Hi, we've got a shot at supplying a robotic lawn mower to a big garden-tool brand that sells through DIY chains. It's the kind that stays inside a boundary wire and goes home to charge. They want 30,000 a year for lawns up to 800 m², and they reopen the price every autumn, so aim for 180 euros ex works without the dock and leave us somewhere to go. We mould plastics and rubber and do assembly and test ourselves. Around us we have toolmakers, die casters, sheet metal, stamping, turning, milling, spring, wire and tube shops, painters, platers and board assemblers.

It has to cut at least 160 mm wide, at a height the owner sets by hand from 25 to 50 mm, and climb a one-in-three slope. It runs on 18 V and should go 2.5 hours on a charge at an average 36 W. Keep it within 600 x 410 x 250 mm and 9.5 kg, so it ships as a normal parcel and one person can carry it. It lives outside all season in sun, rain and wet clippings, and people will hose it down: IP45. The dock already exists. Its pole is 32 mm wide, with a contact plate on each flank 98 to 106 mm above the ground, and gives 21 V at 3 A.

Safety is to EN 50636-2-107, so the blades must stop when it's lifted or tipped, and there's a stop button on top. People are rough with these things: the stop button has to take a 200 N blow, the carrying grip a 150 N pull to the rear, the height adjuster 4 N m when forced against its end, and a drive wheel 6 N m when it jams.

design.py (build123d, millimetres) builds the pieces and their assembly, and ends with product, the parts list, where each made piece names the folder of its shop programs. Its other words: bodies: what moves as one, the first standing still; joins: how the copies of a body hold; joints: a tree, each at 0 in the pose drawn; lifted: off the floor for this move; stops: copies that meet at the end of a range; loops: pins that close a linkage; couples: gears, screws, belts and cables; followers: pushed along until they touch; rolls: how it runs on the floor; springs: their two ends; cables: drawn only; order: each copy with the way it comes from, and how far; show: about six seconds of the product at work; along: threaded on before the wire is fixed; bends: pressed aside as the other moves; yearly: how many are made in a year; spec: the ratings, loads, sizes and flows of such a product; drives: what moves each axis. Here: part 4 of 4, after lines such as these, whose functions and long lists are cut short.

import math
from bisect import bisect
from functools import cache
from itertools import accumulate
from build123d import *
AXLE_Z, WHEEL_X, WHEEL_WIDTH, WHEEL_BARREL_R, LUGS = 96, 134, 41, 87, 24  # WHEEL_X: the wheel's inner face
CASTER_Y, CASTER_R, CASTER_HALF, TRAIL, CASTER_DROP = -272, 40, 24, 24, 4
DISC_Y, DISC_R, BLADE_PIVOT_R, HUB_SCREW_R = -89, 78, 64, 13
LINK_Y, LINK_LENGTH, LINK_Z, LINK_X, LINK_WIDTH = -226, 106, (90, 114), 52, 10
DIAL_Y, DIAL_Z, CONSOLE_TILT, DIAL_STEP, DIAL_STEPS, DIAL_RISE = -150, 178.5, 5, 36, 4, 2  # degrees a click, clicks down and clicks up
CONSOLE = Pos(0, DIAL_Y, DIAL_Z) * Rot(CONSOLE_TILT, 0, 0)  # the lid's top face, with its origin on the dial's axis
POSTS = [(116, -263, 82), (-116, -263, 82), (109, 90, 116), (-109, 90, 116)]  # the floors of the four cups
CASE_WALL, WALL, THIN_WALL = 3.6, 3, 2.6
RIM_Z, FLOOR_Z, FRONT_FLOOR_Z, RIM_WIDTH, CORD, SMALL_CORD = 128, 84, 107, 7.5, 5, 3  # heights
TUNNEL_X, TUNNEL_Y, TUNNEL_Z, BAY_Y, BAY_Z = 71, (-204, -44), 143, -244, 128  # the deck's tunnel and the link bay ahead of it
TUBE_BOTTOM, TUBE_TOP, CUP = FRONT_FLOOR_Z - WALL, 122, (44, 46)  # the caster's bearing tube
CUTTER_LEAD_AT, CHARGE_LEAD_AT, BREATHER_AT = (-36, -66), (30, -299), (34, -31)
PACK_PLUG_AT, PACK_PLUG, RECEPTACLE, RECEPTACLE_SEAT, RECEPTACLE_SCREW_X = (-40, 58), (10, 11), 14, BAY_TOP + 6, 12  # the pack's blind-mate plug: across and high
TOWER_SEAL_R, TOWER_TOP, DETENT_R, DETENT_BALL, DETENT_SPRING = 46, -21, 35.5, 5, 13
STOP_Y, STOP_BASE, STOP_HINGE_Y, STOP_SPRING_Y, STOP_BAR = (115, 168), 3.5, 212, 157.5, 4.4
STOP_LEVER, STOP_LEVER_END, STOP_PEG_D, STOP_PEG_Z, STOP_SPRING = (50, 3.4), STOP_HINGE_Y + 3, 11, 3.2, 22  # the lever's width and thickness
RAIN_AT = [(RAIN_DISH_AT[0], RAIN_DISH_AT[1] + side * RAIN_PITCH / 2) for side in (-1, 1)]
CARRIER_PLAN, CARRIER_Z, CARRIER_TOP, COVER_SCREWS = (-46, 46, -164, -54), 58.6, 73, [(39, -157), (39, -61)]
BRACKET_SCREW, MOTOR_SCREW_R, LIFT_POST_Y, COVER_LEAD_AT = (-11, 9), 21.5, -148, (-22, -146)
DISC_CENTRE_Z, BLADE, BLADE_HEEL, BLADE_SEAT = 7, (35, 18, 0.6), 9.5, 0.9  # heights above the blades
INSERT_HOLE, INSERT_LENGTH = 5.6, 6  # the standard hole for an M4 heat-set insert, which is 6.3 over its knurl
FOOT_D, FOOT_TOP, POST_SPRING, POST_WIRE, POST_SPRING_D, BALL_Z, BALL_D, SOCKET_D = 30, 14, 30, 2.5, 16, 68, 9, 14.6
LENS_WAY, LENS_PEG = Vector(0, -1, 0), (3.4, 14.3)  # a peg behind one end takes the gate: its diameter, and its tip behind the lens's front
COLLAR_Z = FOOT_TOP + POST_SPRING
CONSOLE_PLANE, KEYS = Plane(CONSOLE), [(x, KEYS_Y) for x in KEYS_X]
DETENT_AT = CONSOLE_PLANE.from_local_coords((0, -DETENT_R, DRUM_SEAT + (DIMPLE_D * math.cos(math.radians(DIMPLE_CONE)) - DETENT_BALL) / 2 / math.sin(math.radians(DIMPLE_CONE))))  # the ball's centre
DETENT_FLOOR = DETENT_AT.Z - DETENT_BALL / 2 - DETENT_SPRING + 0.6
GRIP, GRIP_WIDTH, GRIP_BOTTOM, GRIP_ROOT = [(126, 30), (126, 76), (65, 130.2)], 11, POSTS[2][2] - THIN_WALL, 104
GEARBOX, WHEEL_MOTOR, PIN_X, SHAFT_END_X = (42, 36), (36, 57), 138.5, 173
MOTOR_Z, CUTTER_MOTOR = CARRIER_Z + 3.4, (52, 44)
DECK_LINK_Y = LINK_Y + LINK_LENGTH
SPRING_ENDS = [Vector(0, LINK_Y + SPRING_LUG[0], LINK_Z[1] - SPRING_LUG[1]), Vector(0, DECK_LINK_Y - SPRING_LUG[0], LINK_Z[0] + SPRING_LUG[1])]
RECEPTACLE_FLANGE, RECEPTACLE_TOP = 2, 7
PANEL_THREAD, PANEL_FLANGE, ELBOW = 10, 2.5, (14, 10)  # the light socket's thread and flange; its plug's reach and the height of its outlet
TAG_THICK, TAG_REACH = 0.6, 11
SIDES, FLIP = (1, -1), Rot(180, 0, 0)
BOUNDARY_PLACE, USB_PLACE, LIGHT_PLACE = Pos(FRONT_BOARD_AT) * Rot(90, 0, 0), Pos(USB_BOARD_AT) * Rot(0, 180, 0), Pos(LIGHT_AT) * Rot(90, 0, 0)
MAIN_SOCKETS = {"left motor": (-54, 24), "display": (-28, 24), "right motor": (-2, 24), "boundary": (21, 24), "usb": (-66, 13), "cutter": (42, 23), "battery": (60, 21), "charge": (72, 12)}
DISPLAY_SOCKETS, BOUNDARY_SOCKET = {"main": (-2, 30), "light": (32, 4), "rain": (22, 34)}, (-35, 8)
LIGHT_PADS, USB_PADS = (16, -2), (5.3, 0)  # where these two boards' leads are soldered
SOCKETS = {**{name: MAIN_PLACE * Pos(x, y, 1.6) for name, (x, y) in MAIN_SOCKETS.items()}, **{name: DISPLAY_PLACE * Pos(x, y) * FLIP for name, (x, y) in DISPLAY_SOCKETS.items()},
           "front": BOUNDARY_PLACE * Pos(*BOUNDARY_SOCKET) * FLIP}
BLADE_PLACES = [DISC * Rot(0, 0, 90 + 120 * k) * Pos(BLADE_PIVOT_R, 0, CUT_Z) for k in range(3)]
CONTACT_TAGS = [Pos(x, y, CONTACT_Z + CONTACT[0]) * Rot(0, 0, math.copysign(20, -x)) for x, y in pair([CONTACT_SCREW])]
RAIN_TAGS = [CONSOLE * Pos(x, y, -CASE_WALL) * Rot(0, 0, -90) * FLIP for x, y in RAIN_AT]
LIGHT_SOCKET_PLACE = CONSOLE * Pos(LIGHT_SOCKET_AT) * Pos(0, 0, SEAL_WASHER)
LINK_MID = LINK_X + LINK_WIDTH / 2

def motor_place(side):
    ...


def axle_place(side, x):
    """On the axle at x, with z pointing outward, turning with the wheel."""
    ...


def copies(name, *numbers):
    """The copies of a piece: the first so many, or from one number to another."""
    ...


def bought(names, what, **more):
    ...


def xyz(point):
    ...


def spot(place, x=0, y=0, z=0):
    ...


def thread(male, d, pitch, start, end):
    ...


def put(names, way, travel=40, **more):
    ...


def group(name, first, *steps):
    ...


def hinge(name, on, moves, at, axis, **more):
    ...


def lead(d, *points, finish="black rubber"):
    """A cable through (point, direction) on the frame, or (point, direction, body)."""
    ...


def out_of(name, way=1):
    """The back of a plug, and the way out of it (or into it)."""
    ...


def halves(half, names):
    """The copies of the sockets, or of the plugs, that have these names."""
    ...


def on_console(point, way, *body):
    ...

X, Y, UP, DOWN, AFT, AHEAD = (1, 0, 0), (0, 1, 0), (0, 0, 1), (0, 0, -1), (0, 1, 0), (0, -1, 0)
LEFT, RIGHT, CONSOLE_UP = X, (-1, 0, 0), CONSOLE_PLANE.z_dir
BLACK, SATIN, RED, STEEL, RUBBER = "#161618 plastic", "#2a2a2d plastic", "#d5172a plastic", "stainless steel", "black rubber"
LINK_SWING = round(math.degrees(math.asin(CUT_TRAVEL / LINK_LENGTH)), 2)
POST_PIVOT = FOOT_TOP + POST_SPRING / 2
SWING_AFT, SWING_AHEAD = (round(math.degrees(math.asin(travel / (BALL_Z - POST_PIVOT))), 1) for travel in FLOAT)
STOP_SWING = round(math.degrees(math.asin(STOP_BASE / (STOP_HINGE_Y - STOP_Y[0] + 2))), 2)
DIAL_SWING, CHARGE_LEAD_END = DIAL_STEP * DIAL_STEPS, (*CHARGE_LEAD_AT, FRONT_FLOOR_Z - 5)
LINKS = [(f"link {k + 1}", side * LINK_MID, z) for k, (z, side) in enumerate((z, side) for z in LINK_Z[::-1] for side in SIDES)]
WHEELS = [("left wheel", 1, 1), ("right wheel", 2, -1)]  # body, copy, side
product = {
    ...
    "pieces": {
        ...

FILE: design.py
        **bought("Ten-way socket", "JST PH header B10B-PH-K, 2 A", material="PA6", finish="white plastic", grams=0.6), **bought("Ten-way plug", "JST PH plug PHR-10, 2 A", material="PA6", finish="white plastic", grams=0.6),
        **bought("Seven-way socket", "JST PH header B7B-PH-K, 2 A", material="PA6", finish="white plastic", grams=0.4), **bought("Seven-way plug", "JST PH plug PHR-7, 2 A", material="PA6", finish="white plastic", grams=0.4),
        **bought("Rain socket", "JST PH header B2B-PH-K, 2 A", material="PA6", finish="white plastic", grams=0.15), **bought("Rain plug", "JST PH plug PHR-2, 2 A", material="PA6", finish="white plastic", grams=0.15),
        **bought("Battery socket", "Mini-Fit header 5566, 2 x 2, 13 A", material="PA6", finish="white plastic", grams=1.6), **bought("Battery plug", "Mini-Fit plug 5557, 2 x 2, 13 A", material="PA6", finish="white plastic", grams=1.2),
        **bought("Power socket", "JST VH header B3P-VH, 10 A", material="PA6", finish="white plastic", grams=1), **bought("Power plug", "JST VH plug VHR-3N, 10 A", material="PA6", finish="white plastic", grams=1.2),
        **bought("Charge socket", "JST VH header B2P-VH, 10 A", material="PA6", finish="white plastic", grams=0.7), **bought("Charge plug", "JST VH plug VHR-2N, 10 A", material="PA6", finish="white plastic", grams=0.8),
        **bought("Block screw, Flange screw, Motor cover screw, Post screw", "TAPPING 3.9x13", finish=STEEL), **bought("Front bracket screw, Guard screw", "TAPPING 3.9x13", material="stainless steel", finish="blackened steel"),
        **bought("Lid screw, Battery cover screw, Deck bracket screw", "TAPPING 3.9x16", finish=STEEL), **bought("Front cover screw", "TAPPING 3.9x19", finish=STEEL),
        **bought("Contact screw, Dial screw, Switch cover screw, Stop ring screw, Receptacle screw, Main board screw, Display board screw, USB board screw", "TAPPING 2.9x9.5", finish=STEEL),
        **bought("Trim screw", "TAPPING 2.9x9.5", material="stainless steel", finish="blackened steel"),
        **bought("Journal screw, Light board screw", "flange-head tapping screw 3.5 x 13 for plastics, stainless", material="stainless steel", finish=STEEL, grams=1.8, threads=[thread(True, 3.5, -1.6, (0, 0, 0), (0, 0, -13))]),
        **bought("Blade screw", "shouldered mower blade screw M4 x 8, stainless, with locking patch", material="stainless steel", finish=STEEL, grams=2, threads=[thread(True, 4, 0.7, (0, 0, -BLADE_SEAT), (0, 0, -8))]),
        # The machine screws and the set screw come with a locking patch
        **bought("Gearbox screw, Cutter motor screw", "ISO7045 M3x10", finish=STEEL), **bought("Rain electrode", "ISO7045 M3x10", material="stainless steel", finish="blackened steel"),
        **bought("Disc screw", "ISO7045 M4x10", finish=STEEL), **bought("Set screw", "ISO4026 M4x12", finish=STEEL),
        **bought("Disc insert", "brass heat-set insert M4 x 6, 6.3 over the knurl, for a 5.6 hole", material="brass", finish="brass", grams=0.8, threads=[thread(False, 4, 0.7, (0, 0, 0), (0, 0, -INSERT_LENGTH))]),
        **bought("Post washer", "large washer ISO 7093 M4, stainless", material="stainless steel", finish=STEEL, grams=0.8), **bought("Wheel washer", "large washer ISO 7093 M6, stainless", material="stainless steel", finish=STEEL, grams=2.8),
        **bought("Electrode nut", "ISO4032 M3", finish=STEEL), **bought("Wheel nut", "ISO7040 M6", finish=STEEL), **bought("Caster washer", "ISO7089 M8", finish=STEEL),
    },
    "bodies": {
        "frame": ["Chassis tub-1"],
        **{body: [f"{name}-{k}" for name in ("Wheel shaft", "Bearing inner ring", "Wheel pin", "Drive wheel", "Wheel washer", "Wheel nut", "Wheel cover")] for body, k, _ in WHEELS},
        "caster fork": ["Caster stem-1", *copies("Stem pin", 3), *copies("Caster washer", 2), "Lift magnet-1", "Axle cap-1"],
        "caster wheel": copies("Caster half", 2),
        **{body: [f"Deck link-{k + 1}"] for k, (body, _, _) in enumerate(LINKS)},
        # The lift fork is not fast to the deck: over a bump the deck's post slides up through it, by 20 mm or as far as a cut of 60 mm. It is listed with the deck, which hangs in it
        "deck": ["Motor carrier-1", "Carrier seal-1", *copies("Boss O-ring", 8), "Motor O-ring-1", *copies("Cutter screw seal", 4), "Motor cover-1", "Cover grommet-1", *copies("Motor cover screw", 4), *copies("Deck bracket", 2), *copies("Deck bracket screw", 4), *copies("Journal screw", 5, 8),
                 "Lift fork-1", "Post washer-1", "Post screw-1", "Blade guard-1", *copies("Guard screw", 4), "Cutter motor-1", *copies("Cutter motor screw", 4)],
        "disc": ["Cutter shaft-1", "Disc hub-1", "Set screw-1", "Cutting disc-1", *copies("Disc screw", 3), *copies("Disc insert", 3), *copies("Blade screw", 3)],
        **{f"blade {k}": [f"Blade-{k}"] for k in (1, 2, 3)},
        "dial": ["Height drum-1", "Height dial-1", "Dial screw-1", "Dial cap-1"],
        "detent ball": ["Detent ball-1"],
        "stop button": ["Stop button-1"],
        **{f"post {k}": [f"Ball rod-{k}"] for k in (1, 2, 3, 4)},
        "shell": ["Shell-1", "Top panel-1", "Console surround-1", "Light lens-1", "Port liner-1", "Light board-1", *copies("Light board screw", 2), *copies("Trim screw", 14), *copies("Shell magnet", 2), *copies("Ball socket", 4)],
    },
    "joins": [
        *([f"{a}-{k}", f"{b}-{k}", how] for k in (1, 2) for a, b, how in (("Bearing outer ring", "Motor flange", "press"), ("Bearing inner ring", "Wheel shaft", "glue"), ("Shaft seal", "Motor flange", "press"),
                                                                       ("Wheel pin", "Wheel shaft", "press"), ("Wheel cover", "Drive wheel", "snap"))),
        # The axle cap holds by its teeth, and the spring pins by their own spring
        *([name, "Front cover-1", "press"] for name in copies("Caster bush", 2)), *([name, "Caster stem-1", "press"] for name in [*copies("Stem pin", 3), "Axle cap-1"]),
        ["Lift magnet-1", "Caster stem-1", "glue"], ["Caster half-1", "Caster half-2", "weld"],  # hot-plate welded on a mandrel
        *([name, "Cutting disc-1", "press"] for name in copies("Disc insert", 3)),  # knurled, and melted in
        ["Dial cap-1", "Height dial-1", "glue"],  # a label, which peels off to reach the dial's screw
        *([name, "Chassis lid-1", "glue"] for name in ("Keypad-1", "Display window-1")), ["Battery pad-1", "Battery pack-1", "glue"],
        ["Light lens-1", "Console surround-1", "glue"], ["Port liner-1", "Shell-1", "glue"], *([name, "Shell-1", "glue"] for name in copies("Shell magnet", 2)),
        *(join for k in (1, 2, 3, 4) for join in ([f"Post foot-{k}", "Chassis tub-1", "snap"], [f"Post spring-{k}", f"Post foot-{k}", "press"], [f"Post spring-{k}", f"Ball rod-{k}", "press"],
                                                  [f"Post boot-{k}", f"Post foot-{k}", "press"], [f"Ball socket-{k}", "Shell-1", "press"])),
        ["Display-1", "Display board-1", "solder"],
        # Plugs hold by their latches
        ["Battery receptacle-1", "Battery pack-1", "press"], ["Light plug-1", "Light socket-1", "press"],
        *([name, f"{owner} board-1", "solder"] for owner, names in (("Main", MAIN_SOCKETS), ("Display", DISPLAY_SOCKETS), ("Boundary", ["front"])) for name in halves("socket", names)),
        *([male, female, "press"] for male, female in zip(halves("plug", SOCKETS), halves("socket", SOCKETS))),
    ],
    "joints": [
        *(hinge(body, "frame", body, (side * WHEEL_X, 0, AXLE_Z), X) for body, _, side in WHEELS),
        {"name": "caster", "type": "turn-slide", "on": "frame", "moves": "caster fork", "at": [0, CASTER_Y, TUBE_BOTTOM], "axis": list(UP), "range": [-CASTER_DROP, 0], "lifted": True},
        hinge("caster roll", "caster fork", "caster wheel", (0, CASTER_Y + TRAIL, CASTER_R), X),
        hinge("height dial", "frame", "dial", CONSOLE.position, CONSOLE_UP, range=[-DIAL_SWING, DIAL_STEP * DIAL_RISE], holds_by=["Detent ball-1", "Height drum-1"]),
        {"name": "detent", "type": "slide", "on": "frame", "moves": "detent ball", "at": xyz(DETENT_AT), "axis": list(UP), "range": [-1.5, 0]},
        *(hinge("deck lift" if body == "link 1" else body, "frame", body, (x, LINK_Y, z), X, range=[-LINK_SWING, LINK_SWING]) for body, x, z in LINKS),
        hinge("deck level", "link 1", "deck", (LINK_MID, DECK_LINK_Y, LINK_Z[1]), X, range=[-LINK_SWING, LINK_SWING]),
        hinge("blade disc", "deck", "disc", (0, DISC_Y, MOTOR_Z), UP),
        *(hinge(f"blade {k}", "disc", f"blade {k}", place.position, UP) for k, place in enumerate(BLADE_PLACES, 1)),
        hinge("stop", "frame", "stop button", spot(CONSOLE, 0, STOP_HINGE_Y, STOP_BASE), X, range=[0, STOP_SWING]),
        # The posts bend every way, so the shell also gives sideways; only its travel fore and aft is listed
        *(hinge("bump" if k == 1 else f"post {k}", "frame", f"post {k}", (x, y, z + POST_PIVOT), X, range=[-SWING_AFT, SWING_AHEAD], flexes=f"Post spring-{k}") for k, (x, y, z) in enumerate(POSTS, 1)),
        hinge("shell float", "post 1", "shell", Vector(POSTS[0]) + (0, 0, BALL_Z), X, range=[-SWING_AHEAD, SWING_AFT]),
    ],
    "stops": [{"joint": "height dial", "at": end, "between": ["Height drum-1", "Chassis lid-1"]} for end in (-DIAL_SWING, DIAL_STEP * DIAL_RISE)]
    + [{"joint": "stop", "at": 0, "between": ["Stop button-1", "Switch cover-1"]}, {"joint": "stop", "at": STOP_SWING, "between": ["Stop button-1", "Chassis lid-1"]},
       {"joint": "caster.slide", "at": 0, "between": ["Caster washer-1", "Caster bush-1"]}, {"joint": "caster.slide", "at": -CASTER_DROP, "between": ["Stem pin-2", "Caster bush-2"]}]
    + [{"joint": "bump", "at": end, "between": ["Shell-1", "Chassis tub-1"]} for end in (-SWING_AFT, SWING_AHEAD)],
    "loops": [*({"between": [body, "deck"], "at": [x, DECK_LINK_Y, z], "axis": list(X)} for body, x, z in LINKS[1:]),
              *({"between": [f"post {k}", "shell"], "type": "ball", "at": [x, y, z + BALL_Z], "axis": list(X)} for k, (x, y, z) in enumerate(POSTS[1:], 2))],
    "couples": [{"follows": "deck lift", "drive": "height dial", "ratio": round(LINK_SWING / DIAL_SWING, 5), "between": ["Lift fork-1", "Height drum-1"]}],
    "followers": [{"joint": "detent", "between": ["Detent ball-1", "Height drum-1"], "toward": 1}],
    "bends": [["Stop pad-1", "Stop button-1"], *([f"Post boot-{k}", f"Ball rod-{k}"] for k in (1, 2, 3, 4))],
    "springs": [*({"copy": f"Deck spring-{k}", "from": [f"link {k}", xyz(SPRING_ENDS[0] + (side * LINK_MID, 0, 0))], "to": [f"link {k + 2}", xyz(SPRING_ENDS[1] + (side * LINK_MID, 0, 0))]} for _, k, side in WHEELS),
                *({"copy": f"Post spring-{k}", "from": ["frame", [x, y, z + FOOT_TOP]], "to": [f"post {k}", [x, y, z + COLLAR_Z]]} for k, (x, y, z) in enumerate(POSTS, 1)),
                {"copy": "Stop spring-1", "from": ["frame", spot(CONSOLE, 0, STOP_SPRING_Y)], "to": ["stop button", spot(CONSOLE, 0, STOP_SPRING_Y, STOP_SPRING)]},
                {"copy": "Detent spring-1", "from": ["frame", xyz((0, DETENT_AT.Y, DETENT_FLOOR))], "to": ["detent ball", xyz((0, DETENT_AT.Y, DETENT_FLOOR + DETENT_SPRING))]}],
    "rolls": {"along": list(AHEAD), "wheels": [["left wheel", "Drive wheel-1"], ["right wheel", "Drive wheel-2"], ["caster roll", *copies("Caster half", 2)]]},
    "drives": [*({"joint": body, "by": [f"Wheel gearmotor-{k}", f"Wheel shaft-{k}"], "rated": 3, "peak": 6, "speed": 210} for body, k, _ in WHEELS),
               {"joint": "blade disc", "by": ["Cutter motor-1", "Cutter shaft-1"], "rated": 0.12, "peak": 0.24, "speed": 16800}],
    # Rails: dock 21 V 3 A -> contacts -> charge lead -> 5 A fuse, charge switch, diode and shunt on the main board -> battery. The controller ends the charge, and a comparator bars it outside 0 to 45 C.
    #        Battery 18 V -> blind-mate receptacle -> 10 A fuse -> main switch, which the power key closes and the controller holds -> three motor drivers; 12 V for the cutter's gates.
    #        5 V 1 A (step-down, from the main switch or the dock) and 3.3 V for logic, sensors, display and lights. Switched off, the mower draws nothing.
    # Wheel motors: a driver each (2.5 A peak), phases and Hall signals in one 8-way lead. Cutter motor: six 60 V MOSFETs (5 A peak, tripped at 8 A), 3-way power lead.
    # Boundary coils (upright, for the wire's vertical field), lift and bump Hall sensors: boundary board, 7-way lead. Keys, display, Wi-Fi, light strip and rain electrodes: display board, 10-way lead.
    # Stop button: two switches on the display board, each with a latch on the main board that only the start key sets again. Either latch, a broken lead or a controller that stops pulsing
    #        takes the supply off all three motors and shorts their windings, which brakes the blade and holds the wheels.
    # Tilt, and a lift by the rear grip: accelerometer on the main board. Service port: USB board, 4-way lead. Each lead passes its hole with its plug or terminals on, and its split grommet goes in afterwards.
    "cables": [
        *(lead(4.5, out_of(name), (spot(motor_place(side), 0, GEARBOX[0] / 2, 6 - GEARBOX[1] - WHEEL_MOTOR[1]), DOWN)) for name, side in (("left motor", 1), ("right motor", -1))),
        # The cutter lead's loop, 135 long between its grommets, stays slack at the lowest cut.
        lead(4.5, ((0, DISC_Y - CUTTER_MOTOR[0] / 2 - 2, MOTOR_Z + 12), AHEAD, "deck"), ((-9, -135, 66), (-1, -1, -0.2), "deck"), *(((*COVER_LEAD_AT, CARRIER_TOP + z), UP, "deck") for z in (-1, 5)), ((-26, -126, 106), (-0.6, 1, 0.2), "deck"),
             ((-48, -84, 102), (0, 1, 0.2)), *(((*CUTTER_LEAD_AT, TUNNEL_Z + z), UP) for z in (-1, 5)), ((-38, -40, 166), AFT), ((-42, -2, 157), DOWN), out_of("cutter", -1)),
        lead(4, ((*PACK_PLUG_AT, RECEPTACLE_SEAT + RECEPTACLE_TOP), UP), ((-44, 42, 183), (-0.3, -1, 0)), ((-56, 18, 162), (-0.3, -0.6, -1)), out_of("battery", -1)),
        # The charge lead is a round cable of 2 x 0.75 mm2, whose two cores leave its sealed end just under the grommet.
        *(lead(1.8, (spot(place, 0, TAG_REACH, 1.6), Plane(place).y_dir), ((side * 14, -323, 94), (0, -0.1, 1)), ((side * 9 + 6, -317, 99), (1 - side * 0.5, 1, 0)), ((26, -304, 97), (1, 1, 0)), (CHARGE_LEAD_END, UP))
          for side, place in zip(SIDES, CONTACT_TAGS)),
        lead(5, (CHARGE_LEAD_END, UP), ((*CHARGE_LEAD_AT, FRONT_FLOOR_Z + CASE_WALL + 2), UP), ((45, -299, 127), LEFT), ((66, -282, 131), (0.3, 1, 0.2)), ((66, -240, 136), AFT), ((76, -212, 136), (0.6, 1, -0.1)),
             ((90, -176, 124), (0.2, 1, -0.2)), ((94, -60, 118), AFT),
             ((86, -4, 126), (-0.8, 1, 0.2)), ((40, 14, 128), RIGHT), ((-52, 12, 132), RIGHT), out_of("charge", -1)),
        lead(4, out_of("front"), ((-52, -246, 136), (-1, 1, 0)), ((-72, -215, 135), (-0.6, 1, -0.1)), ((-88, -180, 126), (-0.2, 1, -0.1)), ((-94, -60, 120), AFT), ((-86, 0, 142), (0.6, 1, 0.5)), ((-44, 18, 146), LEFT), out_of("boundary", -1)),
        # The display lead's loop, 230 long, lets the lid be lifted off the drum and laid beside the tub.
        lead(4, out_of("main"), ((-8, -4, 158), (-1, 1, 0)), ((-28, 12, 168), (0, 1, 0.6)), ((-6, 26, 174), LEFT), ((50, 26, 170), LEFT), ((70, 10, 160), (0, -1, -0.5)), ((46, 2, 158), RIGHT), out_of("display", -1)),
        lead(3, (spot(USB_PLACE, *USB_PADS), (0.3, 0, 1)), ((54, 48, 146), (0, -1, 0.6)), out_of("usb", -1)),
        lead(3, out_of("light"), on_console((62, 70, -32), (0.6, -1, -0.2)), on_console((84, 20, -38), AHEAD), on_console((84, -9, -42), AHEAD), (spot(LIGHT_SOCKET_PLACE, z=-PANEL_THREAD), CONSOLE_UP)),
        # The light lead's loop lets the shell be lifted, and its plug pulled.
        lead(3, (spot(LIGHT_SOCKET_PLACE, 0, ELBOW[0], PANEL_FLANGE + ELBOW[1]), CONSOLE_PLANE.y_dir), on_console((89, 34, -11), AFT), on_console((78, 48, -12), RIGHT), on_console((68, 30, -12), AHEAD),
             on_console((68, -60, -12), AHEAD), ((56, -256, 156), (-0.6, -1, 0)), ((28, -267, 163), (-1, -0.4, 0.5), "shell"), (spot(LIGHT_PLACE, *LIGHT_PADS), AHEAD, "shell")),
        *(lead(1.5, (spot(place, 0, TAG_REACH, 1.6), Plane(place).y_dir), on_console((x, y, -18), DOWN), on_console((x, 139, -32), AHEAD), out_of("rain", -1)) for place, (_, y), x in zip(RAIN_TAGS, RAIN_AT, (24, 21))),
    ],
    "order": [
        {"put": ["Chassis tub-1"]},
        put("Breather-1", UP, 70), put("Battery receptacle-1", UP), put(copies("Receptacle screw", 2), UP),
        # The bearing is pressed into the flange on the bench, by its outer ring. Both then slide over the shaft, which is wetted with retaining compound, and the seal goes last, over a thin sleeve.
        *(step for _, k, side in WHEELS for out in [Vector(side, 0, 0)] for step in (
            group(f"flange {k}", f"Motor flange-{k}", put([f"Bearing outer ring-{k}", f"Bearing inner ring-{k}"], -out)),
            group(f"drive {k}", [f"Wheel gearmotor-{k}", f"Wheel shaft-{k}"], put(f"@flange {k}", out, 80),
                  *(put(copies(name, 4 * k - 3, 4 * k), out, 70) for name in ("Gearbox screw seal", "Gearbox screw")), put(f"Shaft seal-{k}", out, 60), put(f"Flange O-ring-{k}", -out, 110),
                  put(f"Wheel pin-{k}", Plane(axle_place(side, 0)).x_dir, 50)),
            put(f"@drive {k}", out, 110), put(copies("Flange screw", 4 * k - 3, 4 * k), out))),
        group("caster wheel", "Caster half-1", put("Caster half-2", RIGHT)),
        group("front cover", "Front cover-1", put("Caster bush-1", DOWN), put("Caster bush-2", UP)),
        group("caster", "Caster stem-1", put("Stem pin-3", DOWN), put("Caster washer-2", RIGHT, 50), put("@caster wheel", RIGHT, 60), put("Axle cap-1", RIGHT),
              put("Stem pin-1", LEFT), put("Caster washer-1", UP), put("@front cover", UP), put("Stem pin-2", LEFT), put("Lift magnet-1", UP)),
        group("charging block", "Charging block-1", put(copies("Charging contact", 2), UP), put(copies("Ring terminal", 2), UP), put(copies("Contact screw", 2), UP, 50)),
        group("cutting unit", "Motor carrier-1", put("Motor O-ring-1", UP), put(["Cutter motor-1", "Cutter shaft-1"], UP), put(copies("Cutter screw seal", 4), DOWN), put(copies("Cutter motor screw", 4), DOWN),
              put("Disc hub-1", DOWN), put("Set screw-1", LEFT, 60),
              put(["Carrier seal-1", *copies("Boss O-ring", 8)], UP, 50), put("Motor cover-1", UP, 50), put("Cover grommet-1", UP), put(copies("Motor cover screw", 4), UP),
              put(copies("Deck bracket", 2), UP, 60), put(copies("Deck bracket screw", 4), UP, 60),
              *(step for _, k, side in WHEELS for out in [Vector(side, 0, 0)] for step in (
                  put([f"Deck link-{k}", f"Deck link-{k + 2}"], out), put(copies("Journal screw", 2 * k + 3, 2 * k + 4), out), put(f"Front bracket-{k}", -out),
                  put(copies("Journal screw", 2 * k - 1, 2 * k), out), put(f"Deck spring-{k}", out)))),
        put("@cutting unit", DOWN, 110), put(copies("Front bracket screw", 4), DOWN, 70),
        put("@caster", DOWN, 70), put(copies("Front cover screw", 2), DOWN, 70), put("@charging block", DOWN, 60), put(copies("Block screw", 2), DOWN), put(["Tub grommet-1", "Small grommet-1"], UP, 70),
        group("drum", "Height drum-1", {"put": ["Lift fork-1"], "path": [xyz(CONSOLE_PLANE.y_dir * -8.1), xyz(CONSOLE_UP * 50)]}),
        put("Detent spring-1", UP), put("Detent ball-1", UP), put("@drum", UP), put("Post washer-1", UP), put("Post screw-1", UP),
        group("main board", "Main board-1", put(halves("socket", MAIN_SOCKETS), AFT), put("Board tray-1", AHEAD), put(copies("Main board screw", 4), AFT)),
        put("@main board", UP, 80), put(halves("plug", MAIN_SOCKETS), AFT, 25),
        group("boundary board", "Boundary board-1", put(halves("socket", ["front"]), AFT), put(halves("plug", ["front"]), AFT)), put("@boundary board", UP),
        put("USB board-1", DOWN), put(copies("USB board screw", 2), DOWN),
        group("display board", "Display board-1", put("Display-1", CONSOLE_UP), put(halves("socket", DISPLAY_SOCKETS), -CONSOLE_UP)),
        group("lid", "Chassis lid-1", put(["Display window-1", "Light socket seal-1", *copies("Electrode seal", 2)], CONSOLE_UP), put(["Light socket-1", *copies("Rain electrode", 2)], CONSOLE_UP),
              put(["Keypad-1", "Stop pad-1"], CONSOLE_UP), put("Stop ring-1", CONSOLE_UP), put(copies("Stop ring screw", 2), CONSOLE_UP), put(copies("Ring terminal", 3, 4), -CONSOLE_UP, 70),
              put(["Light socket nut-1", *copies("Electrode nut", 2)], -CONSOLE_UP, 70), put("@display board", -CONSOLE_UP, 60), put(copies("Display board screw", 4), -CONSOLE_UP, 60),
              put(halves("plug", DISPLAY_SOCKETS), -CONSOLE_UP, 60), put("Stop spring-1", CONSOLE_UP),
              put("Stop button-1", CONSOLE_UP), put("Switch cover-1", CONSOLE_UP), put(copies("Switch cover screw", 2), CONSOLE_UP)),
        put("Rim seal-1", UP, 80), put("Tower seal-1", CONSOLE_UP, 50), put("@lid", CONSOLE_UP, 90), put(copies("Lid screw", 12), UP, 90),
        put("Height dial-1", CONSOLE_UP), put("Dial screw-1", CONSOLE_UP), put("Dial cap-1", CONSOLE_UP),
        *(step for k in (1, 2, 3, 4) for step in (group(f"post {k}", f"Post foot-{k}", put(f"Post spring-{k}", UP), put(f"Ball rod-{k}", UP), put(f"Post boot-{k}", UP, 70)), put(f"@post {k}", UP, 60))),
        *(put(f"{name}-{k}", (side, 0, 0), 50) for _, k, side in WHEELS for name in ("Drive wheel", "Wheel washer", "Wheel nut", "Wheel cover")),
        group("battery", "Battery pack-1", put("Battery pad-1", UP)), put("@battery", DOWN, 130),
        group("battery cover", "Battery cover-1", put("Battery seal-1", UP)), put("@battery cover", DOWN, 60), put(copies("Battery cover screw", 4), DOWN),
        put("Blade guard-1", DOWN), put(copies("Guard screw", 4), DOWN, 50),
        group("disc", "Cutting disc-1", put(copies("Disc insert", 3), DOWN), put(copies("Blade", 3), DOWN), put(copies("Blade screw", 3), DOWN)), put("@disc", DOWN), put(copies("Disc screw", 3), DOWN),
        group("surround", "Console surround-1", put("Light lens-1", LENS_WAY), put("Light board-1", DOWN), put(copies("Light board screw", 2), DOWN)),
        group("shell", "Shell-1", put([*copies("Ball socket", 4), *copies("Shell magnet", 2)], DOWN, 130), put("Port liner-1", AHEAD), put("Top panel-1", UP, 130), put("@surround", UP, 70), put(copies("Trim screw", 14), DOWN, 180)),
        put("Light plug-1", CONSOLE_UP, 60), put("@shell", UP, 190),
    ],
    "show": [{"move": {"height dial": 72}, "seconds": 1}, {"light": True, "move": {"height dial": -72}, "seconds": 1}, {"move": {"roll": 450, "blade disc": 2160}, "seconds": 2, "steady": True},
             {"move": {"bump": -SWING_AFT, "blade disc": 2520}, "seconds": 0.3}, {"move": {"bump": 0, "caster.turn": 180, "roll": 300, "blade disc": 3600}, "seconds": 1.2}, {"move": {"stop": STOP_SWING}, "seconds": 0.4}],
    "spec": {"size": [560, 350, 240], "grams": 8200, "volts": 18, "watts": 36, "ip": 45, "run_hours": 2.5,
             "loads": [{"joint": "height dial", "newton_metres": 4}, {"joint": "left wheel", "newton_metres": 6}, {"joint": "stop", "newtons": 200},
                       {"on": "Chassis tub-1", "newtons": 150, "way": list(AFT), "at": [0, GRIP[-1][1] - GRIP_WIDTH, RIM_Z - 7]}]},
}
